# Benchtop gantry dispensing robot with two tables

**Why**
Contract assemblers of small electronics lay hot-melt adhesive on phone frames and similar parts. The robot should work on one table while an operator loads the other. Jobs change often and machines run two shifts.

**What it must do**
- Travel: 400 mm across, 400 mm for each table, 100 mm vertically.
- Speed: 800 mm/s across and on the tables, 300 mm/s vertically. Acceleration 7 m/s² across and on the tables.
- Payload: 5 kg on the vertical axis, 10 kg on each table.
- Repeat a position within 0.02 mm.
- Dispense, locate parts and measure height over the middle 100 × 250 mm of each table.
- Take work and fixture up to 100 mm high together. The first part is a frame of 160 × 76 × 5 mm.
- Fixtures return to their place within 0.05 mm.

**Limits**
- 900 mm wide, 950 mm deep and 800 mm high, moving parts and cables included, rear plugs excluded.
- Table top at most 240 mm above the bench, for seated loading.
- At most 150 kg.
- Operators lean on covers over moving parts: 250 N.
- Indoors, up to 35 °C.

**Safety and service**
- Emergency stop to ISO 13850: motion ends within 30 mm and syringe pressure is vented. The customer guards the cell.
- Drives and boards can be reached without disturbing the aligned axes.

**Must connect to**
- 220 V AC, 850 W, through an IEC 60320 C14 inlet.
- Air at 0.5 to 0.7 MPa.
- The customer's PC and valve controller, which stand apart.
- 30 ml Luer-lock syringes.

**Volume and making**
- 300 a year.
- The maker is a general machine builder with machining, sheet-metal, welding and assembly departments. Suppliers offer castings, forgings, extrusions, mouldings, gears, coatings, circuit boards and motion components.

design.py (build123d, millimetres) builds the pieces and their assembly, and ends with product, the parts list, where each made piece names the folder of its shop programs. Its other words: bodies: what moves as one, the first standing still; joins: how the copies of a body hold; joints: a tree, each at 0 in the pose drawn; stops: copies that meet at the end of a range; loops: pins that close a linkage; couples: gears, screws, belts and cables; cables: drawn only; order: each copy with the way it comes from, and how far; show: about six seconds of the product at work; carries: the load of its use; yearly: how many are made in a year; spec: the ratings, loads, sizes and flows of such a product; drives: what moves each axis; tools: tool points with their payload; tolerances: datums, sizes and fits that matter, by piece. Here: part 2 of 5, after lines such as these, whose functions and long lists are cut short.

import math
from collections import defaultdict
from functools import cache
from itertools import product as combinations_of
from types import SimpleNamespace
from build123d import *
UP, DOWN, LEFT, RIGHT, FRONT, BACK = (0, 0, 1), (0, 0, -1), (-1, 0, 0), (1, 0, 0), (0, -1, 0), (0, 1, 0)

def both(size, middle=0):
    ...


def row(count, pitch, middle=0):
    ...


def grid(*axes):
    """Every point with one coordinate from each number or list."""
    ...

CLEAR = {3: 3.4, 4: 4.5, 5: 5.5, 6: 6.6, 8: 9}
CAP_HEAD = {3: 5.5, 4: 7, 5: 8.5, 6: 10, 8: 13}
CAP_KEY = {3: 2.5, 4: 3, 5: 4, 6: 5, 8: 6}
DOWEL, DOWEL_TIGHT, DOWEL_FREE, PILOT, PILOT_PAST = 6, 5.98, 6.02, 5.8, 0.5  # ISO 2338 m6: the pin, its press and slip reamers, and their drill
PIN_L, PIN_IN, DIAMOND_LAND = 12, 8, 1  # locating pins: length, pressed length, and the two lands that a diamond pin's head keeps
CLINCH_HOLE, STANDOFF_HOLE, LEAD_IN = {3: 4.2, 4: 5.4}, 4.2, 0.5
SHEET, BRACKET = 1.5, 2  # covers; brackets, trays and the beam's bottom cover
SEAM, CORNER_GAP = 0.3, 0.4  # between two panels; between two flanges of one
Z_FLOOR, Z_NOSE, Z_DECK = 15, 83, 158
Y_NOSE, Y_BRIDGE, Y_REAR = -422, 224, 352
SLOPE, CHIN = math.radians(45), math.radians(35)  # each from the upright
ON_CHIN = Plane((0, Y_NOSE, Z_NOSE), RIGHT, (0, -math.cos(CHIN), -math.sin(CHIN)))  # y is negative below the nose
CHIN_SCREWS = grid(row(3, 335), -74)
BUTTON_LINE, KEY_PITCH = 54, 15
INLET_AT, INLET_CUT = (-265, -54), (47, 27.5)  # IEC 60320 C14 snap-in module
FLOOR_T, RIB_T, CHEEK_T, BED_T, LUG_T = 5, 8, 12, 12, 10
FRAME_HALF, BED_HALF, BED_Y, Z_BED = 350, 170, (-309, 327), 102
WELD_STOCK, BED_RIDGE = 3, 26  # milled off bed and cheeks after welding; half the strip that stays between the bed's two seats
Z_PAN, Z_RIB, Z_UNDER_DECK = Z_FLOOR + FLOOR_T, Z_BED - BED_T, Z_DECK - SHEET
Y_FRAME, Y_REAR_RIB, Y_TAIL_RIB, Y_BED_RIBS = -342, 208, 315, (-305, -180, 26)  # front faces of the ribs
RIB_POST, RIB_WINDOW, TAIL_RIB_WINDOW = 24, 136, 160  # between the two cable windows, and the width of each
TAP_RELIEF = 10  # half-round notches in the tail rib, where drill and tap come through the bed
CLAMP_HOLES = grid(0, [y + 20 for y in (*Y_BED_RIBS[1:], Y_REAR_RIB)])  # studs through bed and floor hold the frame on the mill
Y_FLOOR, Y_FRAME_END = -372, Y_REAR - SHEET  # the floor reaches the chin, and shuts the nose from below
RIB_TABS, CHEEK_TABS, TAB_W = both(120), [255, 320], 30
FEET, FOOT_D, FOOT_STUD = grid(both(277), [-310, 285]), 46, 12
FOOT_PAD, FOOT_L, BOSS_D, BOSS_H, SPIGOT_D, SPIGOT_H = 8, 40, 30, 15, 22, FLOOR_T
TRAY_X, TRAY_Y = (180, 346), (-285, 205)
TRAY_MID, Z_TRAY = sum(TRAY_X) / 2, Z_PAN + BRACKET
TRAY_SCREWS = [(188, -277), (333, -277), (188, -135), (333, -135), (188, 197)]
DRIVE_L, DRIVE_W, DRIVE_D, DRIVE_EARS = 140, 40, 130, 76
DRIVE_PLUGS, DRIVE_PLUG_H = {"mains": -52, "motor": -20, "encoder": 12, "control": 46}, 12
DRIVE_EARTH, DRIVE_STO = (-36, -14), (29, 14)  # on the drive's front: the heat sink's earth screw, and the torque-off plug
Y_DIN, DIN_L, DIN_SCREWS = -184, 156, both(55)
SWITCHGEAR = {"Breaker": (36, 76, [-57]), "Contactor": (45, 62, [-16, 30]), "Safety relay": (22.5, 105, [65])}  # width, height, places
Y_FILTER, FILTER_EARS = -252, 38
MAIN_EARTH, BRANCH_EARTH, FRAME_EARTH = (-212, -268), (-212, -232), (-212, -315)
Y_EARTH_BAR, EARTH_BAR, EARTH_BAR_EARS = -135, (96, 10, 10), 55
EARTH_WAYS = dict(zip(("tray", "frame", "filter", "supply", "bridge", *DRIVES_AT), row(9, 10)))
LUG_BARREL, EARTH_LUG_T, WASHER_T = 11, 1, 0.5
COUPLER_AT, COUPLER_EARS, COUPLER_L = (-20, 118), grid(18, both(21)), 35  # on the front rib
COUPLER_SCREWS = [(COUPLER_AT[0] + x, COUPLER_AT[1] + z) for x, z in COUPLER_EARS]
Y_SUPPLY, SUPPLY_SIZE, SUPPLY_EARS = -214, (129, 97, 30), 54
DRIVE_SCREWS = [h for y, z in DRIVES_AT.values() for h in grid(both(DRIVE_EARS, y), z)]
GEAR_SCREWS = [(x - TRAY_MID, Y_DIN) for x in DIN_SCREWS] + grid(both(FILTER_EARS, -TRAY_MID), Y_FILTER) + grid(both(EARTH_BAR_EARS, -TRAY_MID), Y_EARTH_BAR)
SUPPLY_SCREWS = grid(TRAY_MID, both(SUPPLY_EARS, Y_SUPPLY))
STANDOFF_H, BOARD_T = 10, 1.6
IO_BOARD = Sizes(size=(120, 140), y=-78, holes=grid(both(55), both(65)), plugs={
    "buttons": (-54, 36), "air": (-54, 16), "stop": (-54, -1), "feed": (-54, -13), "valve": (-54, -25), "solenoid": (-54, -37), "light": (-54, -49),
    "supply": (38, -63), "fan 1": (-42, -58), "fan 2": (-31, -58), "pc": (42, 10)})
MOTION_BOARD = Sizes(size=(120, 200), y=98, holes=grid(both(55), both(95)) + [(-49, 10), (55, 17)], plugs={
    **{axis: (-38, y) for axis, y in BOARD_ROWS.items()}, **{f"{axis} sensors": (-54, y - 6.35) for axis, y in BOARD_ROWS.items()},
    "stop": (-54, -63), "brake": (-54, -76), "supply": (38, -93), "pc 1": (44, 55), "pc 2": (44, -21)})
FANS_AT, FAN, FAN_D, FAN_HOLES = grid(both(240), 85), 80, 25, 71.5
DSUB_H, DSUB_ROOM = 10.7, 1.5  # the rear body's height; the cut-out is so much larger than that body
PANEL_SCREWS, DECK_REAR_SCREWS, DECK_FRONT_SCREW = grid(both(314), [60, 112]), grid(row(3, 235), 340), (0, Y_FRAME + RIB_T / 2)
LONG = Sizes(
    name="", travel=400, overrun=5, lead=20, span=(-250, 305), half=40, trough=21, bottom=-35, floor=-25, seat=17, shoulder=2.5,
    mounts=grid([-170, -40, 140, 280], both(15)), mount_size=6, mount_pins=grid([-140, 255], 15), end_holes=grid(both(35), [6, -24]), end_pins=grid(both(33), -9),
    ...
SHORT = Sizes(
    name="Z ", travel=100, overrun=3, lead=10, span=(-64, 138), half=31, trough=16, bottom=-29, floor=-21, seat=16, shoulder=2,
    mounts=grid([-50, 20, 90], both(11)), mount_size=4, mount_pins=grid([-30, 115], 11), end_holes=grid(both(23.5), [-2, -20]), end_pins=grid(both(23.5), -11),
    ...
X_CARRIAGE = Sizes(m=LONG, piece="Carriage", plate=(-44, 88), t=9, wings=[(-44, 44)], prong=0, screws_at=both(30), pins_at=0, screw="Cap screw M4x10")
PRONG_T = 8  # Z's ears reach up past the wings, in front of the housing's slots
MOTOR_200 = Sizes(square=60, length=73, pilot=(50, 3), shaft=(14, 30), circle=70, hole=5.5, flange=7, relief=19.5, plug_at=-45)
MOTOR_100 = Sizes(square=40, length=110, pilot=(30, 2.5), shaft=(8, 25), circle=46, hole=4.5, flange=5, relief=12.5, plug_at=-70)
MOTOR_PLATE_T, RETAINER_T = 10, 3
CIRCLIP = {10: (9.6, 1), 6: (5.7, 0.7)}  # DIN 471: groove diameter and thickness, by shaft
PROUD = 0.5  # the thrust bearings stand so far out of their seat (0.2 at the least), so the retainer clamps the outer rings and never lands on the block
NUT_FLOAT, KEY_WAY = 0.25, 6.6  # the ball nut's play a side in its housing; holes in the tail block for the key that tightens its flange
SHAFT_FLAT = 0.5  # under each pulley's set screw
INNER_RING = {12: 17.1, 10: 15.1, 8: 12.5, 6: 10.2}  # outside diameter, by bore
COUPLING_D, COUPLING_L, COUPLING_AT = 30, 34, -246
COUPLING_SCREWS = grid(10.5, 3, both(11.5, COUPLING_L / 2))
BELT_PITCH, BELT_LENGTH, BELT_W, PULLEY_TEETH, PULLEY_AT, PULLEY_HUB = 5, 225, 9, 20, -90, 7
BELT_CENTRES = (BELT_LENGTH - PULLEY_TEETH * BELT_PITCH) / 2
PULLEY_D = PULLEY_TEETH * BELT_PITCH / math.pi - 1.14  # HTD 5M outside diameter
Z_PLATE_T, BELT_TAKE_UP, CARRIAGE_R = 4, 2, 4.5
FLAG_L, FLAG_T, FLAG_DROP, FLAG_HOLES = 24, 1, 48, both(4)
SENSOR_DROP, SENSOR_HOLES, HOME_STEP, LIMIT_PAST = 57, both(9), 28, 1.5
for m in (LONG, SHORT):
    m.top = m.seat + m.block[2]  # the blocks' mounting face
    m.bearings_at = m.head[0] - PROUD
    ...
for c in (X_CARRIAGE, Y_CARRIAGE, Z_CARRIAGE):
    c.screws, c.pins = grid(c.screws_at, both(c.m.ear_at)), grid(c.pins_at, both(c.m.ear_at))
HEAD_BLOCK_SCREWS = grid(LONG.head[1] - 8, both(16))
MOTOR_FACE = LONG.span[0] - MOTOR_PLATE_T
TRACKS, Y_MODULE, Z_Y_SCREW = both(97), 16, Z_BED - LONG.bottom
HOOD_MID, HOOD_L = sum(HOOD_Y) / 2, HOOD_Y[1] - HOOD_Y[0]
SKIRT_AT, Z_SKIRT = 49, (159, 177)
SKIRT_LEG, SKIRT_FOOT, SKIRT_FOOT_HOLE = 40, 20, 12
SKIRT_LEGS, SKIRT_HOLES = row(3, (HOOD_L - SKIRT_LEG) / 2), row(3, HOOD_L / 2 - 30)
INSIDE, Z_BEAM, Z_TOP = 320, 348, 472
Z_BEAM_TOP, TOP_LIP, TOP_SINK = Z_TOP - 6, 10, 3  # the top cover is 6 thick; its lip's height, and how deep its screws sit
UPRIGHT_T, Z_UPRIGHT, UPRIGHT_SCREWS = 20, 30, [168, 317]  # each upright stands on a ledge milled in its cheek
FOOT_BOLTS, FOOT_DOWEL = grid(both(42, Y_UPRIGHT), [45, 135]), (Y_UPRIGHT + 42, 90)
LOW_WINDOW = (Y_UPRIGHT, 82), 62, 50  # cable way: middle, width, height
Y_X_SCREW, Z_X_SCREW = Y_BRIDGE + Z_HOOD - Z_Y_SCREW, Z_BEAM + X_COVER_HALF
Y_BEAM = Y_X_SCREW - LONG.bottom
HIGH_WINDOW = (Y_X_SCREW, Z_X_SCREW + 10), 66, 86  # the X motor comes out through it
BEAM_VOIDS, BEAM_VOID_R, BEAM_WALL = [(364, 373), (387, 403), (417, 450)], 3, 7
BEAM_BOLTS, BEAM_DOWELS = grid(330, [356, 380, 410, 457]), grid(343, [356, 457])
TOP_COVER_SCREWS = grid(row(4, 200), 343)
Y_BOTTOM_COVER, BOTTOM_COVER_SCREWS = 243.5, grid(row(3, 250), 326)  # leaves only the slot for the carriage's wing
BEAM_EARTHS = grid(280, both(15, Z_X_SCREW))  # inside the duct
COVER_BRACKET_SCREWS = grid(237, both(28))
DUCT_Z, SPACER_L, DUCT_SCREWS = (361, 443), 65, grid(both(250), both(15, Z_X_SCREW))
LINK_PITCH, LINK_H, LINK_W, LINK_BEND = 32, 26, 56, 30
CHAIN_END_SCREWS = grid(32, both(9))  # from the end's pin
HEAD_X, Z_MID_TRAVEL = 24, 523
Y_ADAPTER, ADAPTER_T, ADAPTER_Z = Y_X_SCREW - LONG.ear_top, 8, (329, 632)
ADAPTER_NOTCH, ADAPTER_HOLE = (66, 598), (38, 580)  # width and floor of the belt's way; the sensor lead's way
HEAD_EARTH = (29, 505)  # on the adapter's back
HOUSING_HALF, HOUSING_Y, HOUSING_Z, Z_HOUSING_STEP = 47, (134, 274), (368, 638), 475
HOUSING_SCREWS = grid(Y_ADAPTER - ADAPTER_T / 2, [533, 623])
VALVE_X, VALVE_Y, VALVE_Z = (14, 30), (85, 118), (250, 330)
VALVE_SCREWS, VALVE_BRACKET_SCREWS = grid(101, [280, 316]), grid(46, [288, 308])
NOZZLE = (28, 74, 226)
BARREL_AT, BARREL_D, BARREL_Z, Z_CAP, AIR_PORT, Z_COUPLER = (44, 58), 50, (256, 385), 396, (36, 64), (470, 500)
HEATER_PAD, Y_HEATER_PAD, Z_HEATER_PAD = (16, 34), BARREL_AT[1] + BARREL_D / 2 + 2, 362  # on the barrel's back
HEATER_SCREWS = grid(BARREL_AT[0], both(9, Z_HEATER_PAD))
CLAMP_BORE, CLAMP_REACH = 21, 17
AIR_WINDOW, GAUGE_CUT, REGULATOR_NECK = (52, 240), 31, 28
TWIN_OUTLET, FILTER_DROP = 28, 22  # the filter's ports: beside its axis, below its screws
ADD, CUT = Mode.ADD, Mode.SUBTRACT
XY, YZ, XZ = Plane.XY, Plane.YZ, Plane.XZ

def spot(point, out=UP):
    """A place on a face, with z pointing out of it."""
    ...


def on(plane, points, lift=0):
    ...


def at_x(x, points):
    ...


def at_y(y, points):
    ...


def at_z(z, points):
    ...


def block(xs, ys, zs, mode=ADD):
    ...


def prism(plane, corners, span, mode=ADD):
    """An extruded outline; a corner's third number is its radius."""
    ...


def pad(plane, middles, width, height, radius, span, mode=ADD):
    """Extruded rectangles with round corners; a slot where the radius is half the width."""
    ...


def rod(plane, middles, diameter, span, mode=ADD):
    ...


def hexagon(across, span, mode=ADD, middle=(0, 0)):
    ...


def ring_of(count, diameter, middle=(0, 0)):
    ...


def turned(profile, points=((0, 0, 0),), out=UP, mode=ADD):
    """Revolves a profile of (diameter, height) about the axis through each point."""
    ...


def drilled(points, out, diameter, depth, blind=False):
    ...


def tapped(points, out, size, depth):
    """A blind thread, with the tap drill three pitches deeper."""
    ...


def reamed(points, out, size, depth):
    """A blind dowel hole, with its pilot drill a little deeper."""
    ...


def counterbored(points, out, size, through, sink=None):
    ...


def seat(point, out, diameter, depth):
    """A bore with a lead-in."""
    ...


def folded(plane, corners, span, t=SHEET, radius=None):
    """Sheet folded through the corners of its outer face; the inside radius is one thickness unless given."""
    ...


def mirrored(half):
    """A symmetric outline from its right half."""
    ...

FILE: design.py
@cache
def make_valve_actuator():
    middle = (sum(VALVE_X) / 2, sum(VALVE_Y) / 2)
    with BuildPart() as p:
        pad(XY, [middle], VALVE_X[1] - VALVE_X[0], VALVE_Y[1] - VALVE_Y[0], 2, VALVE_Z)
        rod(XY, grid(middle[0], both(8, middle[1])), 9, (VALVE_Z[1], VALVE_Z[1] + 10))  # drive socket and cooling air
        counterbored(at_x(VALVE_X[0], VALVE_SCREWS), LEFT, 4, 16, sink=4)
    return p.part


@cache
def make_nozzle_block():
    x, y, tip = NOZZLE
    with BuildPart() as p:
        block((VALVE_X[0], x + 8), (y - 8, y + 30), (tip + 6, VALVE_Z[0]))
        turned([(0, 0), (3, 0), (9, 3), (9, 6), (0, 6)], [NOZZLE])
        rod(XY, [(x, y)], 1, (tip, tip + 17), CUT)
        rod(YZ, [(y, tip + 17)], 2, (x - 1, x + 8), CUT)
    return p.part


@cache
def make_feed_block():
    (x, y, tip), under = NOZZLE, BARREL_Z[0]
    with BuildPart() as p:
        pad(XY, [(x + 19, BARREL_AT[1] + 2)], 22, 38, 2, (tip + 9, under))
        rod(XY, [BARREL_AT], 4, (tip + 15, under), CUT)  # Luer socket, ISO 80369-7
        rod(XZ, [(BARREL_AT[0], tip + 17)], 2.5, (BARREL_AT[1], y + 2), CUT)
        rod(YZ, [(y, tip + 17)], 2, (x + 8, BARREL_AT[0]), CUT)
    return p.part


@cache
def make_syringe_heater():
    with BuildPart() as p:
        rod(XY, [BARREL_AT], BARREL_D, BARREL_Z)
        chamfer(p.edges().filter_by(GeomType.CIRCLE), 1)
        pad(XZ, [(BARREL_AT[0], Z_HEATER_PAD)], *HEATER_PAD, 2, (BARREL_AT[1], Y_HEATER_PAD))
        drilled(at_y(Y_HEATER_PAD, HEATER_SCREWS), BACK, 4, 10)
        rod(XY, [BARREL_AT], 26, (BARREL_Z[0] + 4, BARREL_Z[1]), CUT)
        rod(XY, [BARREL_AT], 10, BARREL_Z, CUT)
    return p.part


@cache
def make_heater_plug():
    with BuildPart() as p:
        pad(XY, [(BARREL_AT[0], BARREL_AT[1] - BARREL_D / 2 - 2)], 18, 12, 3, (BARREL_Z[1] - 35, BARREL_Z[1] - 1))
        rod(XY, [BARREL_AT], BARREL_D, BARREL_Z, CUT)
    return p.part


@cache
def make_syringe():  # 30 ml
    height = BARREL_Z[1] - BARREL_Z[0]
    with BuildPart() as p:
        turned([(2, -7), (4, -7), (4, 4), (25.5, 4), (25.5, height), (22.5, height), (22.5, 12), (2, 6)], [(*BARREL_AT, BARREL_Z[0])])
    return p.part


@cache
def make_heater_cap():
    with BuildPart() as p:
        rod(XY, [BARREL_AT], BARREL_D - 3, (BARREL_Z[1], Z_CAP))
        fillet(p.edges().sort_by(Axis.Z)[-1], 3)
        rod(XY, [AIR_PORT], 2, (BARREL_Z[1], Z_CAP), CUT)
    return p.part


@cache
def make_air_adapter():
    height = Z_COUPLER[0] - Z_CAP
    with BuildPart() as p:
        turned([(0, 0), (14, 0), (14, 14), (20, 14), (20, 36), (16, 38), (16, 46), (9, 50), (9, height), (0, height)], [(*AIR_PORT, Z_CAP)])
        hexagon(17, (Z_CAP + 2, Z_CAP + 9), middle=AIR_PORT)
        rod(XY, [AIR_PORT], 3, (Z_CAP, Z_COUPLER[0]), CUT)
    return p.part


@cache
def make_air_coupler():
    with BuildPart() as p:
        turned([(3, 0), (15, 0), (15, 10), (12, 12), (12, 18), (15, 20), (15, 30), (3, 30)], [(*AIR_PORT, Z_COUPLER[0])])
    return p.part


@cache
def make_cable_clamp():
    """A P-clip: its screw on the origin, its loop beside it along x."""
    middle = [(CLAMP_REACH, CLAMP_BORE / 2 + SHEET)]
    with BuildPart() as p:
        rod(XZ, middle, CLAMP_BORE + 2 * SHEET - 0.2, both(5))
        block((-5, CLAMP_REACH), both(5), (0, 2))
        rod(XZ, middle, CLAMP_BORE, both(5), CUT)
        rod(XY, [(0, 0)], CLEAR[3], (0, 2), CUT)
    return p.part


# ======== Drag chain: each link has eyes at its rear and pins at its front
CHEEK_OUT, CHEEK_MID, CHEEK_IN, LINK_PIN, LINK_PLAY = LINK_W / 2, LINK_W / 2 - 3, LINK_W / 2 - 6, 8, 0.25


def link_eyes(reach):
    for side in both(1):
        cheek = (side * CHEEK_MID, side * CHEEK_OUT)
        rod(XZ, [(0, 0)], LINK_H, cheek)
        block((0, reach), cheek, both(LINK_H / 2))
        rod(XZ, [(0, 0)], LINK_PIN + 0.2, cheek, CUT)


def link_pins(x, root):
    for side in both(1):
        cheek = (side * CHEEK_IN, side * (CHEEK_MID - LINK_PLAY))
        rod(XZ, [(x, 0)], LINK_H, cheek)
        block((root, x), cheek, both(LINK_H / 2))
        rod(XZ, [(x, 0)], LINK_PIN, (side * CHEEK_IN, side * CHEEK_OUT))


def chain_foot():
    start, under = LINK_H / 2 + 1, -LINK_H / 2 - SEAM
    prism(XZ, [(start, under), (44, under), (44, under + 5), (start + 6, LINK_H / 2), (start, LINK_H / 2)], both(CHEEK_OUT))
    block((start, 44), both(CHEEK_IN), (under + 3, LINK_H), CUT)
    pad(XY, grid(46, row(6, 7)), 10, 3.5, 1, (under, under + 3))  # comb that the cables are tied to
    rod(XY, CHAIN_END_SCREWS, CLEAR[3], (under, 0), CUT)


@cache
def make_chain_link():
    web = both(2, LINK_PITCH / 2)
    with BuildPart() as p:
        link_eyes(web[1])
        link_pins(LINK_PITCH, web[0])
        block(web, both(CHEEK_OUT), both(LINK_H / 2))
        block((4.5, LINK_PITCH - 4.5), both(CHEEK_IN - LINK_PLAY), both(LINK_H / 2))
        block((0, LINK_PITCH), both(CHEEK_IN), both(LINK_H / 2 - 3), CUT)
    return p.part


@cache
def make_chain_fixed_end():
    with BuildPart() as p:
        chain_foot()
        link_pins(0, LINK_PITCH / 2)
    return p.part


@cache
def make_chain_moving_end():
    with BuildPart() as p:
        chain_foot()
        link_eyes(LINK_PITCH / 2)
    return p.part


# ======== Panel parts: the panel's face is z = 0
@cache
def make_push_button():
    with BuildPart() as p:
        turned([(0, 2.5), (14.5, 2.5), (14.5, 1), (16, 1), (16, 2), (20, 2), (22, 0.6), (22, 0), (19, 0), (19, -14), (16, -14), (16, -34), (0, -34)])
    return p.part


@cache
def make_emergency_stop():
    with BuildPart() as p:
        turned([(0, 27), (18, 26.5), (27, 24.5), (30, 22), (30, 15), (20, 13), (20, 9), (27, 8), (27, 2), (22, 2), (22, -14), (20, -14), (20, -38), (0, -38)])
    return p.part


@cache
def make_stop_collar():
    with BuildPart() as p:
        turned([(22.3, 0), (44, 0), (44, 1), (42, 2), (22.3, 2)])
    return p.part


def key_stem(y, mode=ADD):
    """The barbed stem that keeps a key in the switch."""
    prism(XZ, mirrored([(4, 10), (4, 6), (6, 6), (5, 3)]), both(3, y), mode)


@cache
def make_power_switch():
    with BuildPart() as p:
        pad(XY, [(0, 0)], 30, 56, 15, (0, 10))
        turned([(0, 0), (22, 0), (22, -14), (20, -14), (20, -38), (0, -38)])
        for y in row(3, KEY_PITCH):
            key_stem(y, CUT)
    return p.part


@cache
def make_switch_key():
    with BuildPart() as p:
        pad(XY, [(0, 0)], 25, 51, 12.5, (10, 13))
        block(both(15), (-30, 6), (10, 13), CUT)
        key_stem(KEY_PITCH)
    return p.part


@cache
def make_pilot_lens():
    with BuildPart() as p:
        pad(XY, [(0, 0)], 25, 10, 1, (10, 12.5))
        key_stem(0)
    return p.part


def barbs(half, width):
    """Two catches that spring out behind a panel."""
    for side in both(1):
        prism(XZ, [(side * (half - 1), -SHEET), (side * (half + 0.5), -SHEET), (side * (half - 1), -SHEET - 8)], both(width / 2))


@cache
def make_mains_inlet():
    width, height = INLET_CUT
    with BuildPart() as p:
        pad(XY, [(0, 0)], width + 3, height + 3, 2, (0, 2.5))
        pad(XY, [(0, 0)], width - 0.2, height - 0.2, 1, (-26, 0))
        barbs(width / 2, 10)
        prism(XY, [(-22, -8), (2, -8), (2, 3), (-3, 8), (-17, 8), (-22, 3)], (-14, 2.5), CUT)
        pad(XY, [(-17, -2), (-10, 2), (-3, -2)], 2, 4, 0.3, (-14, -1))
        prism(YZ, [(-9, 2.5), (9, 2.5), (9, 6.5), (0, 4), (-9, 3.5)], (12, 22))  # rocker
        pad(XY, [(7, 0)], 6, 20, 1, (2.5, 3.2))  # fuse drawer
    return p.part


@cache
def make_pressure_switch():
    with BuildPart() as p:
        pad(XY, [(0, 0)], GAUGE_CUT + 3.5, GAUGE_CUT + 3.5, 2.5, (0, 7))
        pad(XY, [(0, 0)], GAUGE_CUT - 0.2, GAUGE_CUT - 0.2, 1, (-24, 0))
        barbs(GAUGE_CUT / 2, 10)
        pad(XY, [(0, 4)], 25, 16, 1, (6.5, 7), CUT)  # display
        pad(XY, grid(row(3, 9), -10), 7, 4, 1, (7, 7.8))
        rod(XY, [(0, 0)], 10, (-36, -24))
    return p.part


@cache
def make_air_regulator():
    with BuildPart() as p:
        pad(XY, [(0, 0)], 35, 35, 3, (-42, -SHEET))
        turned([(0, -SHEET), (REGULATOR_NECK, -SHEET), (REGULATOR_NECK, 6), (10, 6), (10, 12), (26, 12), (26, 23), (23, 25), (0, 25)])
        rod(XY, ring_of(12, 27.5), 3.5, (12, 25), CUT)
        rod(XY, grid(both(9), 0), 11, (-52, -42))  # push-in fittings
    return p.part


@cache
def make_filter_regulator():
    with BuildPart() as p:
        pad(XZ, [(0, FILTER_DROP / 2)], 68, FILTER_DROP + 14, 3, (0, BRACKET))
        pad(XY, [(0, 22)], 40, 40, 4, both(18))
        turned([(0, 56), (26, 56), (28, 54), (28, 30), (32, 28), (32, -18), (35, -18), (35, -70), (24, -84), (9, -86), (9, -98), (0, -98)], [(0, 22, 0)])
        rod(YZ, [(26, 0)], 14, both(22))
        block((-40, -22), (16, 36), both(10))  # hand valve that shuts the supply off and vents the machine
        pad(XZ, [(-31, 0)], 8, 22, 4, (36, 48))
        pad(XZ, [(TWIN_OUTLET, 0)], 13, 25, 6.5, (19, 40))  # twin push-in elbow
        rod(XZ, grid(both(28), FILTER_DROP), CLEAR[4], (0, BRACKET), CUT)
    return p.part


@cache
def make_foot():
    with BuildPart() as p:
        turned([(0, 0), (FOOT_D - 4, 0), (FOOT_D, 2), (FOOT_D, FOOT_PAD - 2), (FOOT_D - 6, FOOT_PAD), (FOOT_STUD, FOOT_PAD), (FOOT_STUD, FOOT_L), (0, FOOT_L)])
    return p.part


@cache
def make_grommet(size, grip=SHEET, bore=None):
    bore = bore or size
    with BuildPart() as p:
        turned([(bore, 2), (size + 6, 2), (size + 8, 0), (size + 4, 0), (size + 4, -grip), (size + 5.5, -grip), (size + 3, -grip - 2), (bore, -grip - 2)])
    return p.part


# ======== Welded frame
@cache
def make_floor():
    plate = (Z_FLOOR, Z_PAN)
    with BuildPart() as p:
        notch, (near, far) = INSIDE + WELD_STOCK, both(4, Y_BRIDGE)  # for the upright's cover
        prism(XY, mirrored([(FRAME_HALF, Y_FLOOR), (FRAME_HALF, near), (notch, near), (notch, far), (FRAME_HALF, far), (FRAME_HALF, Y_FRAME_END - 0.5, 3)]), plate)
        pad(XY, grid(both(TRAY_MID), sum(TRAY_Y) / 2), 126, 472, 4, plate, CUT)  # closed by the trays
        pad(XY, grid(row(13, 18), -240), 8, 90, 4, plate, CUT)  # the fans' air leaves here
        rod(XY, [(side * x, y) for side in both(1) for x, y in TRAY_SCREWS] + [FRAME_EARTH], 4, plate, CUT)
        rod(XY, CLAMP_HOLES, CLEAR[8], plate, CUT)
        rod(XY, FEET, SPIGOT_D + 0.3, plate, CUT)
        for x, y in grid(RIB_TABS, [Y_FRAME, *Y_BED_RIBS, Y_REAR_RIB, Y_TAIL_RIB]):
            block(both(TAB_W / 2 + 0.3, x), (y - 0.2, y + RIB_T + 0.2), plate, CUT)
        for side, y in grid(both(1), CHEEK_TABS):
            block((side * (INSIDE - CHEEK_T - 0.2), side * (INSIDE + WELD_STOCK + 0.2)), both(TAB_W / 2 + 0.3, y), plate, CUT)
    return p.part


def rib(half_outline, window_w=RIB_WINDOW):
    """A cross rib with two tabs that locate it in the floor and two cable windows."""
    prism(XZ, mirrored(half_outline), (0, RIB_T))
    for x in RIB_TABS:
        block(both(TAB_W / 2, x), (0, RIB_T), (Z_FLOOR + 1, Z_PAN))
    pad(XZ, grid(both((RIB_POST + window_w) / 2), 55), window_w, 44, 8, (0, RIB_T), CUT)


@cache
def make_front_rib():
    with BuildPart() as p:
        rib([(FRAME_HALF, Z_PAN), (FRAME_HALF, Z_UNDER_DECK, 3)])
        pad(XZ, grid(both(235), 80), 150, 90, 8, (0, RIB_T), CUT)
        rod(XZ, COUPLER_SCREWS, 4, (0, RIB_T), CUT)
        tapped([(DECK_FRONT_SCREW[0], RIB_T / 2, Z_UNDER_DECK)], UP, 4, 8)
    return p.part


@cache
def make_bed_rib():
    with BuildPart() as p:
        rib([(BED_HALF - 8, Z_PAN), (BED_HALF - 8, Z_RIB)])
    return p.part


@cache
def make_rear_rib():
    with BuildPart() as p:
        half = INSIDE - 3  # stays under the cutter that faces the cheeks
        rib([(half, Z_PAN), (half, Z_UNDER_DECK, 3), (BED_HALF + 15, Z_UNDER_DECK, 3), (BED_HALF + 15, Z_RIB, 4)])
        pad(XZ, grid(both(245), 82), 96, 96, 8, (0, RIB_T), CUT)
    return p.part


@cache
def make_tail_rib():
    """Ties the cheeks' rear ends to the bed, so that the bridge doesn't pitch against the tables."""
    with BuildPart() as p:
        half, top = INSIDE - CHEEK_T, Z_UNDER_DECK - 1
        rib([(half, Z_PAN), (half, top), (BED_HALF + 15, top, 3), (BED_HALF + 15, Z_RIB, 4)], TAIL_RIB_WINDOW)
        pad(XZ, FANS_AT, FAN, FAN, 8, (0, RIB_T), CUT)  # the fans blow through these
        for track in TRACKS:
            rod(XZ, grid(both(SKIRT_AT + SKIRT_FOOT_HOLE, track), Z_RIB), TAP_RELIEF, (0, RIB_T), CUT)
    return p.part


def window(which, span):
    middle, width, height = which
    pad(YZ, [middle], width, height, 7, span, CUT)


def cheek(side):
    """Its milled face sets the upright's width and lean, the ledge its height, and one diamond pin its place fore and aft."""
    plate, length = (INSIDE - CHEEK_T, INSIDE + WELD_STOCK), (Y_REAR_RIB + RIB_T, Y_FRAME_END)
    with BuildPart() as p:
        block(plate, length, (Z_PAN, Z_UNDER_DECK - 1))
        for y in CHEEK_TABS:
            block(plate, both(TAB_W / 2, y), (Z_FLOOR + 1, Z_PAN))
        block((INSIDE, plate[1]), length, (Z_UPRIGHT, Z_DECK), CUT)
        window(LOW_WINDOW, plate)
        rod(YZ, FOOT_BOLTS, 8, plate, CUT)
        reamed(at_x(INSIDE, [FOOT_DOWEL]), RIGHT, DOWEL_TIGHT, PIN_IN)
        tapped([(x, Y_FRAME_END, z) for x, z in PANEL_SCREWS if x > 0], BACK, 4, 8)
        if side < 0:
            mirror(about=YZ, mode=Mode.REPLACE)
    return p.part


@cache
def make_left_cheek():
    return cheek(-1)


@cache
def make_right_cheek():
    return cheek(1)


@cache
def make_nose_lug():
    def chin(z):
        return Y_NOSE + (Z_NOSE - z) * math.tan(CHIN) + SHEET / math.cos(CHIN)

    low, high = Z_PAN, Z_FLOOR + 25
    with BuildPart() as p:
        prism(YZ, [(Y_FRAME, low), (Y_FRAME, high), (chin(high), high, 2), (chin(low), low)], both(LUG_T / 2))
        tapped(on(ON_CHIN, [CHIN_SCREWS[1]], -SHEET), ON_CHIN.z_dir, 4, 8)
    return p.part


@cache
def make_foot_boss():
    with BuildPart() as p:
        turned([(FOOT_STUD, -SPIGOT_H), (SPIGOT_D - 2 * LEAD_IN, -SPIGOT_H), (SPIGOT_D, LEAD_IN - SPIGOT_H), (SPIGOT_D, 0), (BOSS_D, 0), (BOSS_D, BOSS_H), (FOOT_STUD, BOSS_H)])
    return p.part


SKIRT_SCREWS = grid(both(SKIRT_AT + SKIRT_FOOT_HOLE), [HOOD_MID + y for y in SKIRT_HOLES])
SENSOR_WAY, MOTOR_WAY = (-45, -160), (-40, -253)  # holes in the bed, beside each track


def on_bed(track, points):
    return [(track - u, Y_MODULE + s, Z_BED) for s, u in points]


def on_beam(points, y=Y_BEAM):
    return [(s, y, Z_X_SCREW + u) for s, u in points]


def on_adapter(points):
    return [(u, Y_ADAPTER - ADAPTER_T, Z_MID_TRAVEL - s) for s, u in points]


@cache
def make_bed():
    plate = (Z_RIB, Z_BED)
    with BuildPart() as p:
        prism(XY, mirrored([(BED_HALF, BED_Y[0], 3), (BED_HALF, BED_Y[1], 3)]), plate)
        block(both(BED_RIDGE), BED_Y, (Z_BED, Z_BED + WELD_STOCK))
        rod(XY, CLAMP_HOLES, CLEAR[8], (Z_RIB, Z_BED + WELD_STOCK), CUT)
        for track in TRACKS:
            drilled(on_bed(track, LONG.mounts), UP, LONG.mount_size, BED_T)
            reamed(on_bed(track, LONG.mount_pins), UP, DOWEL_TIGHT, PIN_IN)
            rod(XY, [(track + x, y) for x, y in SKIRT_SCREWS], 4, plate, CUT)
            rod(XY, [(track + SENSOR_WAY[0], SENSOR_WAY[1])], 14, plate, CUT)
            pad(XY, [(track + MOTOR_WAY[0], MOTOR_WAY[1])], 28, 28, 8, plate, CUT)
    return p.part


# ======== Bridge
def upright(side):
    plate, outer = (INSIDE, INSIDE + UPRIGHT_T), INSIDE + UPRIGHT_T
    with BuildPart() as p:
        block(plate, (Y_BRIDGE + SHEET, Y_FRAME_END), (Z_UPRIGHT, Z_TOP - SHEET - SEAM))
        window(LOW_WINDOW, plate)
        counterbored(at_x(outer, FOOT_BOLTS + BEAM_BOLTS), RIGHT, 8, UPRIGHT_T)
        rod(YZ, [FOOT_DOWEL, *BEAM_DOWELS], DOWEL_FREE, plate, CUT)
        tapped(grid(sum(plate) / 2, Y_BRIDGE + SHEET, UPRIGHT_SCREWS), FRONT, 4, 8)
        tapped(grid(sum(plate) / 2, Y_FRAME_END, UPRIGHT_SCREWS), BACK, 4, 8)
        tapped([(INSIDE, y, Z_X_SCREW + z) for y, z in COVER_BRACKET_SCREWS], LEFT, 4, 8)
        if side < 0:
            window(HIGH_WINDOW, plate)
            mirror(about=YZ, mode=Mode.REPLACE)
    return p.part


@cache
def make_left_upright():
    return upright(-1)


@cache
def make_right_upright():
    return upright(1)


@cache
def make_beam():
    with BuildPart() as p:
        block(both(INSIDE), (Y_BEAM, Y_REAR), (Z_BEAM, Z_BEAM_TOP))
        for low, high in BEAM_VOIDS:
            pad(YZ, [((Y_BEAM + Y_REAR) / 2, (low + high) / 2)], Y_REAR - Y_BEAM - 2 * BEAM_WALL, high - low, BEAM_VOID_R, both(INSIDE), CUT)
        for side in both(1):
            tapped(at_x(side * INSIDE, BEAM_BOLTS), (side, 0, 0), 8, 16)
            reamed(at_x(side * INSIDE, BEAM_DOWELS), (side, 0, 0), DOWEL_TIGHT, PIN_IN)
        tapped(on_beam(LONG.mounts), FRONT, LONG.mount_size, 14.5)
        reamed(on_beam(LONG.mount_pins), FRONT, DOWEL_TIGHT, PIN_IN)
        tapped(at_z(Z_BEAM, BOTTOM_COVER_SCREWS), DOWN, 4, 8)
        tapped(at_y(Y_REAR, DUCT_SCREWS + BEAM_EARTHS), BACK, 4, 8)
        tapped(at_z(Z_BEAM_TOP, TOP_COVER_SCREWS), UP, 4, 8)
    return p.part


@cache
def make_z_adapter():
    half, front, (low, high), (notch, notch_floor) = HOUSING_HALF - SHEET, Y_ADAPTER - ADAPTER_T, ADAPTER_Z, ADAPTER_NOTCH
    with BuildPart() as p:
        prism(XZ, mirrored([(half, low, 2), (half, high, 2), (notch / 2, high, 2), (notch / 2, notch_floor, 7)]), (front, Y_ADAPTER))
        counterbored(on_beam(X_CARRIAGE.screws, front), FRONT, 5, ADAPTER_T)
        drilled(on_beam(X_CARRIAGE.pins, front), FRONT, DOWEL_FREE, ADAPTER_T)
        pad(XZ, [(ADAPTER_HOLE[0] + 10, ADAPTER_HOLE[1] - 10)], 28, 24, 7, (front, Y_ADAPTER), CUT)
        drilled(on_adapter(SHORT.mounts) + at_y(front, [HEAD_EARTH]), FRONT, SHORT.mount_size, ADAPTER_T)
        drilled(on_adapter(SHORT.mount_pins), FRONT, DOWEL_TIGHT, ADAPTER_T)
        for side in both(1):
            tapped(at_x(side * half, HOUSING_SCREWS), (side, 0, 0), 3, 6)
    return p.part


# ======== Linear modules; m is LONG for X and both Y, SHORT for Z
def channel_section(m, stock=0):
    """The module body's section, with stock on the faces that are milled."""
    edge, trough = m.rail_at + m.rail[0] / 2 - stock, m.trough - stock
    return mirrored([(m.half, m.bottom - stock), (m.half, m.seat + m.shoulder), (edge, m.seat + m.shoulder), (edge, m.seat + stock), (trough, m.seat + stock), (trough, m.floor + stock)])


@cache
def make_module_body(m):
    with BuildPart() as p:
        prism(YZ, channel_section(m), m.span)
        tapped(grid(m.rail_holes, both(m.rail_at), m.seat), UP, m.rail_size, 10 if m is LONG else 6)
        counterbored(at_z(m.floor, m.mounts), UP, m.mount_size, m.floor - m.bottom)
        rod(XY, m.mount_pins, DOWEL_FREE, (m.bottom, m.floor), CUT)
        for x, out in zip(m.span, (LEFT, RIGHT)):
            tapped(at_x(x, m.end_holes), out, 4, 11.5 if m is LONG else 9.5)
            reamed(at_x(x, m.end_pins), out, DOWEL_TIGHT, PIN_IN)
        if m is LONG:
            counterbored(at_z(m.bottom, HEAD_BLOCK_SCREWS), DOWN, 5, m.floor - m.bottom)
        tapped([(s + d, m.half, m.sensor_z) for s, d in grid(m.sensors_at, SENSOR_HOLES)], BACK, 3, 6)
    return p.part


TROUGH_PLAY = 0.04  # a side: the trough's milled walls line the bearing block up


def thrust_seat(m):
    rod(YZ, [(0, 0)], m.head_bore, m.head, CUT)
    seat((m.head[0], 0, 0), LEFT, m.bearing[1], 2 * m.bearing[2] - PROUD)
    tapped(at_x(m.head[0], m.retainer_holes), LEFT, 3, 6)


@cache
def make_bearing_block():
    m, half = LONG, LONG.trough - TROUGH_PLAY
    with BuildPart() as p:
        prism(YZ, mirrored([(half, m.floor, 1), (half, m.head_top, 1)]), m.head)
        thrust_seat(m)
        tapped(at_z(m.floor, HEAD_BLOCK_SCREWS), DOWN, 5, 9)
    return p.part


@cache
def make_z_bearing_block():
    m = SHORT
    with BuildPart() as p:
        prism(YZ, mirrored([(m.half, m.bottom + 0.5, 2), (m.half, m.head_top, 2)]), m.head)
        thrust_seat(m)
        rod(YZ, m.end_holes, CLEAR[4], m.head, CUT)
        rod(YZ, m.end_pins, DOWEL_FREE, m.head, CUT)
        tapped([(m.head[1], 0, m.bumper_at)], RIGHT, 4, 8)
    return p.part


@cache
def make_tail_block(m):
    """Pinned to the body's end, so that the buffer's blow pulls straight on its four screws."""
    with BuildPart() as p:
        prism(YZ, mirrored([(m.half, m.bottom + 1, 2), (m.half, m.seat, 3), (m.neck, m.block_top, 3)]), m.tail)
        rod(YZ, [(0, 0)], m.tail_bearing[1] - 3.5, m.tail, CUT)
        seat((m.tail[0], 0, 0), LEFT, m.tail_bearing[1], m.tail_bearing[2] + 0.5)  # the bearing floats
        rod(YZ, [(0, m.tail_bumper_at)], m.bumper[2], m.tail, CUT)
        rod(YZ, m.end_pins, DOWEL_FREE, m.tail, CUT)
        rod(YZ, m.flange_holes, KEY_WAY, m.tail, CUT)
        counterbored(at_x(m.tail[1], m.end_holes), RIGHT, 4, m.tail[1] - m.tail[0])
    return p.part

@cache
def make_nut_housing(m):
    half = m.flange[1] / 2
    with BuildPart() as p:  # its neck passes between the guide blocks
        prism(YZ, mirrored([(half, m.housing_low, 1), (half, m.shoulder_at, 1), (m.neck, m.shoulder_at, m.neck_r), (m.neck, m.top)]), m.housing)
        seat((m.housing[1], 0, 0), RIGHT, m.nut_d + 2 * NUT_FLOAT, m.housing[1] - m.housing[0])
        tapped(at_x(m.housing[1], m.flange_holes), RIGHT, m.flange_size, 9.5)
        tapped(at_z(m.top, m.neck_holes), UP, 4, 9)
    return p.part


@cache
def make_carriage(c):
    m, (start, end), upper = c.m, c.plate, c.m.top + c.t
    side = []
    for a, b in c.wings:
        side += [(a, m.plate_half, CARRIAGE_R)] * (a > start) + [(a, m.ear[1]), (b, m.ear[1])] + [(b, m.plate_half, CARRIAGE_R)] * (b < end)
    side += [(end, m.plate_half, 2)] * (c.wings[-1][1] < end)
    with BuildPart() as p:
        prism(XY, side + [(x, -y, *radius) for x, y, *radius in reversed(side)], (m.top, upper))
        for across in (m.ear, [-y for y in m.ear]):
            for wing in c.wings:
                block(wing, across, (upper, m.ear_top))  # reaches round the cover
            if c.prong:
                block((start - c.prong, start), across, (m.ear_top - PRONG_T, m.ear_top))
        counterbored(at_z(upper, m.block_screws), UP, m.rail_size, c.t, m.block_sink)
        counterbored(at_z(upper, m.neck_holes), UP, 4, c.t)
        tapped(at_z(m.ear_top, c.screws), UP, 5, 11)
        reamed(at_z(m.ear_top, c.pins), UP, DOWEL_TIGHT, PIN_IN)
        tapped([(m.flag_at + d, m.plate_half, m.flag_z) for d in FLAG_HOLES], BACK, 3, 6)
    return p.part


@cache
def make_flag():
    with BuildPart() as p:
        prism(XZ, mirrored([(FLAG_L / 2, -FLAG_DROP, 1), (FLAG_L / 2, -16, 1), (8, -10), (8, 3.8, 1)]), (0, FLAG_T))
        rod(XZ, grid(FLAG_HOLES, 0), CLEAR[3], (0, FLAG_T), CUT)
    return p.part


def motor_holes(motor, z=0):
    step = motor.circle / 2 * math.cos(math.radians(45))
    return grid(both(step), both(step, z))


@cache
def make_motor_plate():
    plate = (MOTOR_FACE, LONG.span[0])
    with BuildPart() as p:
        prism(YZ, mirrored([(LONG.half, LONG.bottom + 1, 2), (LONG.half, LONG.block_top, 4)]), plate)
        seat((MOTOR_FACE, 0, 0), LEFT, MOTOR_200.pilot[0], MOTOR_PLATE_T)  # 60 mm servo flange
        rod(YZ, motor_holes(MOTOR_200), 5, plate, CUT)
        rod(YZ, LONG.end_holes, CLEAR[4], plate, CUT)
        rod(YZ, LONG.end_pins, DOWEL_FREE, plate, CUT)
        rod(YZ, [(0, LONG.bumper_at)], LONG.bumper[2], plate, CUT)
    return p.part


@cache
def make_z_motor_plate():
    """Carries the motor, and slides on the bearing block to tension the belt; its four screws stand clear of belt and pulleys."""
    plate, window = (SHORT.head[0] - Z_PLATE_T, SHORT.head[0]), SHORT.retainer + 2
    with BuildPart() as p:
        prism(YZ, mirrored([(SHORT.half, -BELT_CENTRES - 24, 4), (SHORT.half, SHORT.head_top - 1, 2)]), plate)
        pad(YZ, [(0, 0)], window, window + 2 * BELT_TAKE_UP, 3, plate, CUT)
        pad(YZ, SHORT.end_holes, CLEAR[4], CLEAR[4] + 2 * BELT_TAKE_UP, 3, plate, CUT)
        rod(YZ, [(0, -BELT_CENTRES)], MOTOR_100.pilot[0] + 0.3, plate, CUT)  # 40 mm servo flange
        rod(YZ, motor_holes(MOTOR_100, -BELT_CENTRES), 4, plate, CUT)
    return p.part


@cache
def make_bearing_retainer(m):
    plate = (m.bearings_at - RETAINER_T, m.bearings_at)
    with BuildPart() as p:
        pad(YZ, [(0, 0)], m.retainer, m.retainer, 3, plate)
        rod(YZ, [(0, 0)], m.head_bore, plate, CUT)
        rod(YZ, m.retainer_holes, CLEAR[3], plate, CUT)
    return p.part


def rail_section(m, play=0):
    half, height = m.rail[0] / 2 + play, m.rail[1]
    return mirrored([(half, 0), (half, 0.4 * height + play), (half - 1.5, 0.52 * height), (half - 1.5, 0.68 * height), (half, 0.8 * height - play), (half, height + play)])


@cache
def make_rail(m):
    with BuildPart() as p:
        prism(YZ, rail_section(m), m.rail_span)
        counterbored(grid(m.rail_holes, 0, m.rail[1]), UP, m.rail_size, m.rail[1], m.rail_sink)
    return p.part


def block_holes(m):
    return grid(both(m.block_holes[0] / 2), both(m.block_holes[1] / 2), m.block[2])


@cache
def make_guide_block(m):
    length, width, height = m.block
    with BuildPart() as p:
        block(both(0.35 * length), both(width / 2), (m.block_gap, height))
        block(both(length / 2), both(width / 2 - 0.5), (m.block_gap, height - 0.7))  # return caps and wipers
        prism(YZ, rail_section(m, 0.04), both(length), CUT)
        drilled(block_holes(m), UP, m.rail_size, m.block_tap)
    return p.part


@cache
def make_ball_screw(m):
    (end_d, end), tail_d = m.drive_end, m.tail_bearing[0]
    thread_end, shoulder, groove = m.head[0] - m.lock_nut[1] - 1.5, m.bearings_at + 2 * m.bearing[2], m.tail[0] + m.tail_bearing[2]
    root, width = CIRCLIP[tail_d][0], CIRCLIP[tail_d][1] + 0.1
    with BuildPart() as p:  # its supplier turns and grinds the ends to these sizes; the ball track is left plain
        turned([(0, end), (end_d - 1, end), (end_d, end + 0.5), (end_d, thread_end), (m.journal, thread_end), (m.journal, shoulder), (m.screw_d, shoulder),
                (m.screw_d, m.tail[0] - 2), (tail_d + 3, m.tail[0]), (tail_d, m.tail[0]), (tail_d, groove), (root, groove), (root, groove + width),
                (tail_d, groove + width), (tail_d, groove + 3.5), (tail_d - 1, groove + 4), (0, groove + 4)], out=RIGHT)
        if m is SHORT:
            block((end, thread_end - 0.5), (end_d / 2 - SHAFT_FLAT, end_d), both(end_d), CUT)
    return p.part


@cache
def make_ball_nut(m):
    across, flats, thick = m.flange
    flange = (m.housing[1], m.housing[1] + thick)
    with BuildPart() as p:
        rod(YZ, [(0, 0)], across, flange)
        block(flange, both(flats / 2), both(across), Mode.INTERSECT)
        rod(YZ, [(0, 0)], m.nut_d - 0.04, (m.nut_start, flange[0]))
        rod(YZ, [(0, 0)], m.screw_d + 0.1, (m.nut_start, flange[1]), CUT)
        rod(YZ, m.flange_holes, CLEAR[m.flange_size], flange, CUT)
    return p.part


@cache
def make_inner_ring(bore, outside, width):
    with BuildPart() as p:
        turned([(bore, 0), (INNER_RING[bore], 0), (INNER_RING[bore], width), (bore, width)])
    return p.part


@cache
def make_outer_ring(bore, outside, width):
    inside, land = INNER_RING[bore] + 0.1, outside - 4.5
    with BuildPart() as p:
        turned([(inside, 0.3), (land, 0.3), (land, 0), (outside, 0), (outside, width), (land, width), (land, width - 0.3), (inside, width - 0.3)])
    return p.part


@cache
def make_lock_nut(m):
    across, length = m.lock_nut
    nose = INNER_RING[m.journal] - 0.5
    with BuildPart() as p:
        turned([(m.journal, 0), (nose, 0), (nose, 1), (across, 1), (across, length), (m.journal, length)])
        block(both(across / 2 - 1), both(across / 2 - 1), (0, length), Mode.INTERSECT)
    return p.part


@cache
def make_circlip(shaft):
    root, thick = CIRCLIP[shaft]
    with BuildPart() as p:
        turned([(root, 0), (shaft + 3.5, 0), (shaft + 3.5, thick), (root, thick)])
        block((0, shaft), both(0.8), (0, thick), CUT)
    return p.part


@cache
def make_coupling():
    motor, screw, hub = MOTOR_200.shaft[0], LONG.drive_end[0], 12
    with BuildPart() as p:
        turned([(motor, 0), (COUPLING_D, 0), (COUPLING_D, hub), (22, hub), (22, hub + 2), (COUPLING_D, hub + 2), (COUPLING_D, COUPLING_L - hub - 2), (22, COUPLING_L - hub - 2),
                (22, COUPLING_L - hub), (COUPLING_D, COUPLING_L - hub), (COUPLING_D, COUPLING_L), (screw, COUPLING_L), (screw, COUPLING_L / 2), (motor, COUPLING_L / 2)])
        for x, y, z in COUPLING_SCREWS:  # each hub is slit, with a screw across the slit
            block((0, COUPLING_D), both(0.5), both(5.5, z), CUT)
            rod(XZ, [(x, z)], 6, (y, COUPLING_D), CUT)
            rod(XZ, [(x, z)], CLEAR[3], (0, y), CUT)
            rod(XZ, [(x, z)], 3, (-COUPLING_D, 0), CUT)
    return p.part


@cache
def make_motor(motor):
    half = motor.square / 2
    with BuildPart() as p:
        pad(YZ, [(0, 0)], motor.square, motor.square, 3, (20 - motor.length, 0))
        pad(YZ, [(0, 0)], motor.square - 2, motor.square - 2, 3, (-motor.length, 0))  # encoder cap
        pad(YZ, grid(both(motor.relief + 10), both(motor.relief + 10)), 20, 20, 4, (-motor.length, -motor.flange), CUT)
        rod(YZ, [(0, 0)], motor.pilot[0] - 0.04, (0, motor.pilot[1]))
        pad(XZ, grid(motor.plug_at, both(7)), 18, 11, 2, (half - 1, half + 12))  # power and encoder plugs
        rod(YZ, motor_holes(motor), motor.hole, (-motor.flange, 0), CUT)
        rod(YZ, [(0, 0)], motor.shaft[0] + 0.1, (-40.1, motor.pilot[1]), CUT)
    return p.part


@cache
def make_motor_shaft(motor):
    across, length = motor.shaft
    with BuildPart() as p:
        turned([(0, -40), (across, -40), (across, length - 0.5), (across - 1, length), (0, length)], out=RIGHT)
        if motor is MOTOR_100:
            block((length - 20, length), (across / 2 - SHAFT_FLAT, across), both(across), CUT)
    return p.part


@cache
def make_pulley(bore):
    teeth = (PULLEY_HUB + 1, PULLEY_HUB + BELT_W + 2)
    with BuildPart() as p:
        rod(XY, [(0, 0)], PULLEY_D, teeth)
        rod(XY, ring_of(PULLEY_TEETH, PULLEY_D - 1.2), 3.1, teeth, CUT)
        for z in (PULLEY_HUB, teeth[1]):
            rod(XY, [(0, 0)], 35, (z, z + 1))
        rod(XY, [(0, 0)], 20, (0, PULLEY_HUB))
        rod(XY, [(0, 0)], bore, (0, teeth[1] + 1), CUT)
        rod(YZ, [(0, PULLEY_HUB / 2)], 4, (0, 10), CUT)
    return p.part


@cache
def make_belt():
    with BuildPart() as p:  # its teeth lie in the pulleys' grooves
        for across, mode in ((PULLEY_D + 3.4, ADD), (PULLEY_D, CUT)):
            pad(YZ, [(0, -BELT_CENTRES / 2)], across, across + BELT_CENTRES, across, both(BELT_W / 2), mode)
    return p.part


@cache
def make_bumper(across, length, stud):
    with BuildPart() as p:
        turned([(0, -1.5 * stud), (stud, -1.5 * stud), (stud, 0), (across, 0), (across, length - 1), (across - 2, length), (0, length)])
    return p.part


@cache
def make_slot_sensor():
    with BuildPart() as p:
        pad(XZ, [(0, 0)], 25, 7, 2, (0, 3))
        block(both(3.5), (0, 13.4), (-3.5, 16))
        block(both(4), (3.7, 9.7), (7, 16), CUT)
        rod(XZ, grid(SENSOR_HOLES, 0), CLEAR[3], (0, 3), CUT)
    return p.part


# ======== Electrics
@cache
def make_drive_tray():
    wall = -TRAY_X[1]
    with BuildPart() as p:
        folded(XZ, [(-TRAY_X[0], Z_PAN), (wall, Z_PAN), (wall, Z_PAN + 120)], TRAY_Y, BRACKET)
        rod(XY, [(-x, y) for x, y in TRAY_SCREWS], 5, (Z_PAN, Z_TRAY), CUT)
        rod(XY, GEAR_SCREWS, CLINCH_HOLE[4], (Z_PAN, Z_TRAY), CUT)
        rod(XY, [MAIN_EARTH, BRANCH_EARTH], 4, (Z_PAN, Z_TRAY), CUT)
        rod(YZ, DRIVE_SCREWS, CLINCH_HOLE[4], (wall, wall + BRACKET), CUT)
    return p.part


def board_holes(board):
    return [(TRAY_MID + x, board.y + y) for x, y in board.holes]


@cache
def make_board_tray():
    with BuildPart() as p:
        pad(XY, [(TRAY_MID, sum(TRAY_Y) / 2)], TRAY_X[1] - TRAY_X[0], TRAY_Y[1] - TRAY_Y[0], 4, (Z_PAN, Z_TRAY))
        rod(XY, TRAY_SCREWS, 5, (Z_PAN, Z_TRAY), CUT)
        rod(XY, SUPPLY_SCREWS, CLINCH_HOLE[4], (Z_PAN, Z_TRAY), CUT)
        rod(XY, board_holes(IO_BOARD) + board_holes(MOTION_BOARD), STANDOFF_HOLE, (Z_PAN, Z_TRAY), CUT)
    return p.part


@cache
def make_board(board):
    with BuildPart() as p:
        block(both(board.size[0] / 2), both(board.size[1] / 2), (0, BOARD_T))
        rod(XY, board.holes, 3.2, (0, BOARD_T), CUT)
    return p.part


@cache
def make_servo_drive():
    with BuildPart() as p:
        block((0, DRIVE_D), both(DRIVE_L / 2), both(DRIVE_W / 2))
        block((0, 3), both(DRIVE_EARS + 5), both(DRIVE_W / 2))
        for x in row(12, 8, 56):  # heat sink
            block(both(2.5, x), both(DRIVE_L / 2), (-DRIVE_W / 2, 10 - DRIVE_W / 2), CUT)
        pad(YZ, grid(list(DRIVE_PLUGS.values()), 0), 24, 14, 2, (DRIVE_D, DRIVE_D + DRIVE_PLUG_H))
        pad(YZ, [DRIVE_EARTH, DRIVE_STO], 12, 8, 2, (DRIVE_D - 1, DRIVE_D + DRIVE_PLUG_H / 2))
        rod(YZ, grid(both(DRIVE_EARS), 0), CLEAR[4], (0, 3), CUT)
    return p.part


@cache
def make_din_rail():  # EN 60715, 35 x 7.5
    with BuildPart() as p:
        prism(YZ, mirrored([(13.5, 0), (13.5, 6.5), (17.5, 6.5), (17.5, 7.5), (12.5, 7.5), (12.5, 1)]), both(DIN_L / 2))
        rod(XY, grid(DIN_SCREWS, 0), CLEAR[4], (0, 1), CUT)
    return p.part


@cache
def make_switchgear(kind):
    width, height, _ = SWITCHGEAR[kind]
    with BuildPart() as p:
        prism(YZ, mirrored([(17.55, 7.5), (17.55, 6.45), (17, 6.45), (18, 4), (38, 4), (38, height - 18), (22, height - 18), (22, height)]), both(width / 2))
        rod(XY, grid(row(int(width // 11), 10), both(30)), 6, (height - 21, height), CUT)  # terminals
        pad(XY, [(0, 0)], width - 10, 10, 1, (height, height + 4))
    return p.part


@cache
def make_mains_filter():
    with BuildPart() as p:
        pad(XY, [(0, 0)], 62, 40, 3, (0, 30))
        pad(XY, [(0, 0)], 2 * FILTER_EARS + 12, 14, 3, (0, 1))
        rod(XY, grid(both(FILTER_EARS), 0), CLEAR[4], (0, 1), CUT)
    return p.part


@cache
def make_power_supply():
    length, width, height = SUPPLY_SIZE
    with BuildPart() as p:
        block(both(length / 2), both(width / 2), (0, height))
        block((-length / 2, 14 - length / 2), both(width / 2 - 6), (16, height), CUT)  # terminal strip
        pad(XY, grid(row(11, 9, 8), both(22)), 4, 34, 2, (height - 1, height), CUT)
        pad(XY, [(0, 0)], 20, 2 * SUPPLY_EARS + 10, 3, (0, 1))
        rod(XY, grid(0, both(SUPPLY_EARS)), CLEAR[4], (0, 1), CUT)
    return p.part


@cache
def make_earth_lug():
    with BuildPart() as p:
        rod(XY, [(0, 0)], 9, (0, EARTH_LUG_T))
        block((0, 14), both(2), (0, EARTH_LUG_T))
        block((7, 14), both(2), (0, 4))
        rod(XY, [(0, 0)], 4.3, (0, EARTH_LUG_T), CUT)
    return p.part


@cache
def make_earth_bar():
    length, width, height = EARTH_BAR
    with BuildPart() as p:
        block(both(length / 2), both(width / 2), (0, height))
        pad(XY, [(0, 0)], 2 * EARTH_BAR_EARS + width, width, 2, (0, 1))
        rod(XY, grid(list(EARTH_WAYS.values()), 0), 4.5, (3, height), CUT)
        rod(XY, grid(both(EARTH_BAR_EARS), 0), CLEAR[4], (0, 1), CUT)
    return p.part


def coupler_nose(play, mode):
    """The plug's keyed nose, with the barb of its latch."""
    prism(YZ, [(-11 - play, 3 - play), (11 + play, 3 - play), (11 + play, 10), (8, 13 + play), (-11 - play, 13 + play)], (0, 12 + play), mode)
    prism(XZ, [(5 - play, 12), (5 - play, 13.6 + play), (10 + play, 13 + play), (10 + play, 12)], both(3 + play), mode)


@cache
def make_coupler_socket():
    with BuildPart() as p:
        block((0, COUPLER_L), both(13), (0, 16))
        pad(XY, [(COUPLER_EARS[0][0], 0)], 12, 2 * COUPLER_EARS[1][1] + 12, 3, (0, 2))
        rod(XY, COUPLER_EARS, CLEAR[4], (0, 2), CUT)
        coupler_nose(0.1, CUT)
    return p.part


@cache
def make_coupler_plug():
    with BuildPart() as p:
        block((-COUPLER_L, 0), both(13), (1, 16))
        coupler_nose(0, ADD)
    return p.part


FAN_SCREWS = grid(both(FAN_HOLES / 2), both(FAN_HOLES / 2))


@cache
def make_fan():
    with BuildPart() as p:
        pad(XY, [(0, 0)], FAN, FAN, 4, (0, FAN_D))
        rod(XY, [(0, 0)], FAN - 4, (0, FAN_D), CUT)
        block(both(FAN / 2), both(2), (FAN_D - 3, FAN_D))
        block(both(2), both(FAN / 2), (FAN_D - 3, FAN_D))
        rod(XY, [(0, 0)], 32, (3, FAN_D))
        with Locations((0, 0, 11)), PolarLocations(25, 7):
            Box(22, 18, 1.2, rotation=(40, 0, 0))
        rod(XY, FAN_SCREWS, 4, (0, FAN_D), CUT)
    return p.part


@cache
def make_fan_guard():
    with BuildPart() as p:
        pad(XY, [(0, 0)], FAN + 2, FAN + 2, 5, (0, 3))
        pad(XY, grid(both(16), row(10, 6.5)), 29, 4.5, 1, (0, 3), CUT)
        rod(XY, FAN_SCREWS, CLEAR[4], (0, 3), CUT)
    return p.part


@cache
def make_dsub(shell, male=False):
    half = shell.nose / 2
    with BuildPart() as p:
        pad(XY, [(0, 0)], shell.flange, 12.6, 1, (0, 1))
        pad(XY, [(0, 0)], shell.body, DSUB_H, 2, (-10, 0))
        if male:
            prism(XY, mirrored([(half - 0.9, -4.5, 2.5), (half + 0.5, 4.5, 2.5)]), (1, 7))
        prism(XY, mirrored([(half - 1.4, -4, 2), (half, 4, 2)]), (1, 7), CUT if male else ADD)
        rod(XY, grid(both(shell.holes / 2), 0), 3.2, (0, 1), CUT)
    return p.part


@cache
def make_round_socket(poles):
    with BuildPart() as p:
        turned([(0, 3), (10, 3), (10, 11), (13, 11), (13, 3), (20, 3), (20, 0), (16, 0), (16, -10), (12, -10), (12, -16), (0, -16)])
        rod(XY, ring_of(poles, 6), 1.2, (-2, 3), CUT)
        rod(XY, [ring_of(18, 10)[k] for k in (0, poles)], 1.6, (3, 11))  # keys
    return p.part


# ======== Fasteners; screws are set with medium thread lock; each earth lug lies between two toothed washers, on a patch masked from the coat
@cache
def make_cap_screw(size, length):
    head, tip = CAP_HEAD[size], 0.12 * size
    with BuildPart() as p:
        turned([(0, -length), (size - 2 * tip, -length), (size, tip - length), (size, 0), (head, 0), (head, 0.9 * size), (0.9 * head, size), (0, size)])
        hexagon(CAP_KEY[size], (0.45 * size, size), CUT)
    return p.part


@cache
def make_button_screw(size, length):
    rim, top, tip = 0.95 * size, 0.55 * size, 0.12 * size
    with BuildPart() as p:
        with BuildSketch(XZ):
            with BuildLine():
                Polyline((0.4 * size, top), (0, top), (0, -length), (size / 2 - tip, -length), (size / 2, tip - length), (size / 2, 0), (rim, 0), (rim, 0.15 * top))
                RadiusArc((rim, 0.15 * top), (0.4 * size, top), -size)
            make_face()
        revolve(axis=Axis.Z)
        hexagon(CAP_KEY[size] - 0.5, (0.4 * top, top), CUT)
    return p.part


@cache
def make_set_screw():
    with BuildPart() as p:
        turned([(0, -6), (3.1, -6), (4, -5.5), (4, 0), (0, 0)])
        hexagon(2, (-2.3, 0), CUT)
    return p.part


@cache
def make_dowel(length):
    with BuildPart() as p:
        rod(XY, [(0, 0)], DOWEL, (0, length))
        chamfer(p.edges().filter_by(GeomType.CIRCLE), 0.6)
    return p.part


@cache
def make_diamond_pin():
    """Its head is relieved along x, where it takes up 0.07 to 0.13 of error in the pitch of two holes."""
    with BuildPart() as p:
        add(make_dowel(PIN_L))
        for side in both(1):
            relief = [(DIAMOND_LAND / 2, DOWEL / 2), (DOWEL / 3, 0), (DIAMOND_LAND / 2, -DOWEL / 2), (DOWEL, -DOWEL / 2), (DOWEL, DOWEL / 2)]
            prism(XY, [(side * x, y) for x, y in relief], (PIN_IN - 0.5, PIN_L), CUT)
    return p.part


@cache
def make_toothed_washer():  # pressed flat
    with BuildPart() as p:
        turned([(4.3, 0), (8, 0), (8, WASHER_T), (4.3, WASHER_T)])
        rod(XY, ring_of(8, 8), 1.4, (0, WASHER_T), CUT)
    return p.part


@cache
def make_clinch_nut(size, across):
    with BuildPart() as p:
        turned([(size, -0.9), (CLINCH_HOLE[size], -0.9), (CLINCH_HOLE[size], 0), (across, 0), (across, size / 2), (size, size / 2)])
    return p.part


@cache
def make_standoff():
    with BuildPart() as p:
        turned([(3, 0), (STANDOFF_HOLE, 0), (STANDOFF_HOLE, STANDOFF_H), (3, STANDOFF_H)])
    return p.part


@cache
def make_spacer(size, length):
    with BuildPart() as p:
        hexagon(size + 4, (0, length))
        rod(XY, [(0, 0)], size, (-1.5 * size, 0))
        drilled([(0, 0, length)], UP, size, 2.5 * size)
    return p.part


@cache
def make_clinch_stud():
    with BuildPart() as p:
        turned([(0, 0), (4, 0), (4, 9.5), (3.1, 10), (0, 10)])
    return p.part


@cache
def make_nut(size, across, height=3):
    with BuildPart() as p:
        hexagon(across, (0, height))
        rod(XY, [(0, 0)], size, (0, height), CUT)
    return p.part


# ======== Where each copy sits, what it moves with, and the order of assembly
places, bodies, joins, cables = defaultdict(list), {"frame": []}, [], []
HERE = Location()


class Stage:
    """Assembly steps of one unit, in that unit's coordinates."""

    def __init__(self, frame=HERE, body="frame"):
        self.frame, self.body, self.steps = frame, body, []

    def point(self, *at):
        return (self.frame * Pos(*at)).position

    def way(self, way):
        return [round(v, 6) for v in self.point(*way) - self.frame.position]

    def copy(self, piece, at=HERE, body=None):
        places[piece].append(self.frame * at)
        name = f"{piece}-{len(places[piece])}"
        bodies.setdefault(body or self.body, []).append(name)
        return name

    def step(self, names, way=UP, travel=60):
        self.steps.append({"put": names, "from": self.way(way), "travel": travel} if self.steps else {"put": names})
        return names

    def put(self, piece, at=HERE, way=UP, travel=60, body=None):
        return self.step([self.copy(piece, at, body)], way, travel)[0]

    def each(self, piece, spots, way=UP, travel=60, body=None):
        return self.step([self.copy(piece, at, body) for at in spots], way, travel)

    def fit(self, piece, points, out=UP, travel=30, body=None):
        """Screws, nuts and the like: each stands on a face and comes in square to it."""
        return self.each(piece, [spot(p, out) for p in points], out, travel, body)

    def mount(self, name, unit, way=UP, travel=100, path=None):
        """A unit built aside; path: its moves, from its place outward, if it doesn't come in straight."""
        self.steps.append({"group": name, "steps": unit.steps})
        self.steps.append({"put": ["@" + name]} | ({"path": [self.way(move) for move in path]} if path else {"from": self.way(way), "travel": travel}))


def join(names, other, how):
    joins.extend([name, other, how] for name in ([names] if isinstance(names, str) else names))


def panel_part(stage, piece, points, out, nut, inside=True):
    """A part that goes through a panel, and its nut; points lie on the panel's face."""
    out = Vector(out)
    parts = stage.each(piece, [spot(p, out) for p in points], out if inside else -out, 45 if inside else 28)
    stage.fit(nut, [Vector(p) - out * SHEET * inside for p in points], -out if inside else out, 42)
    return parts
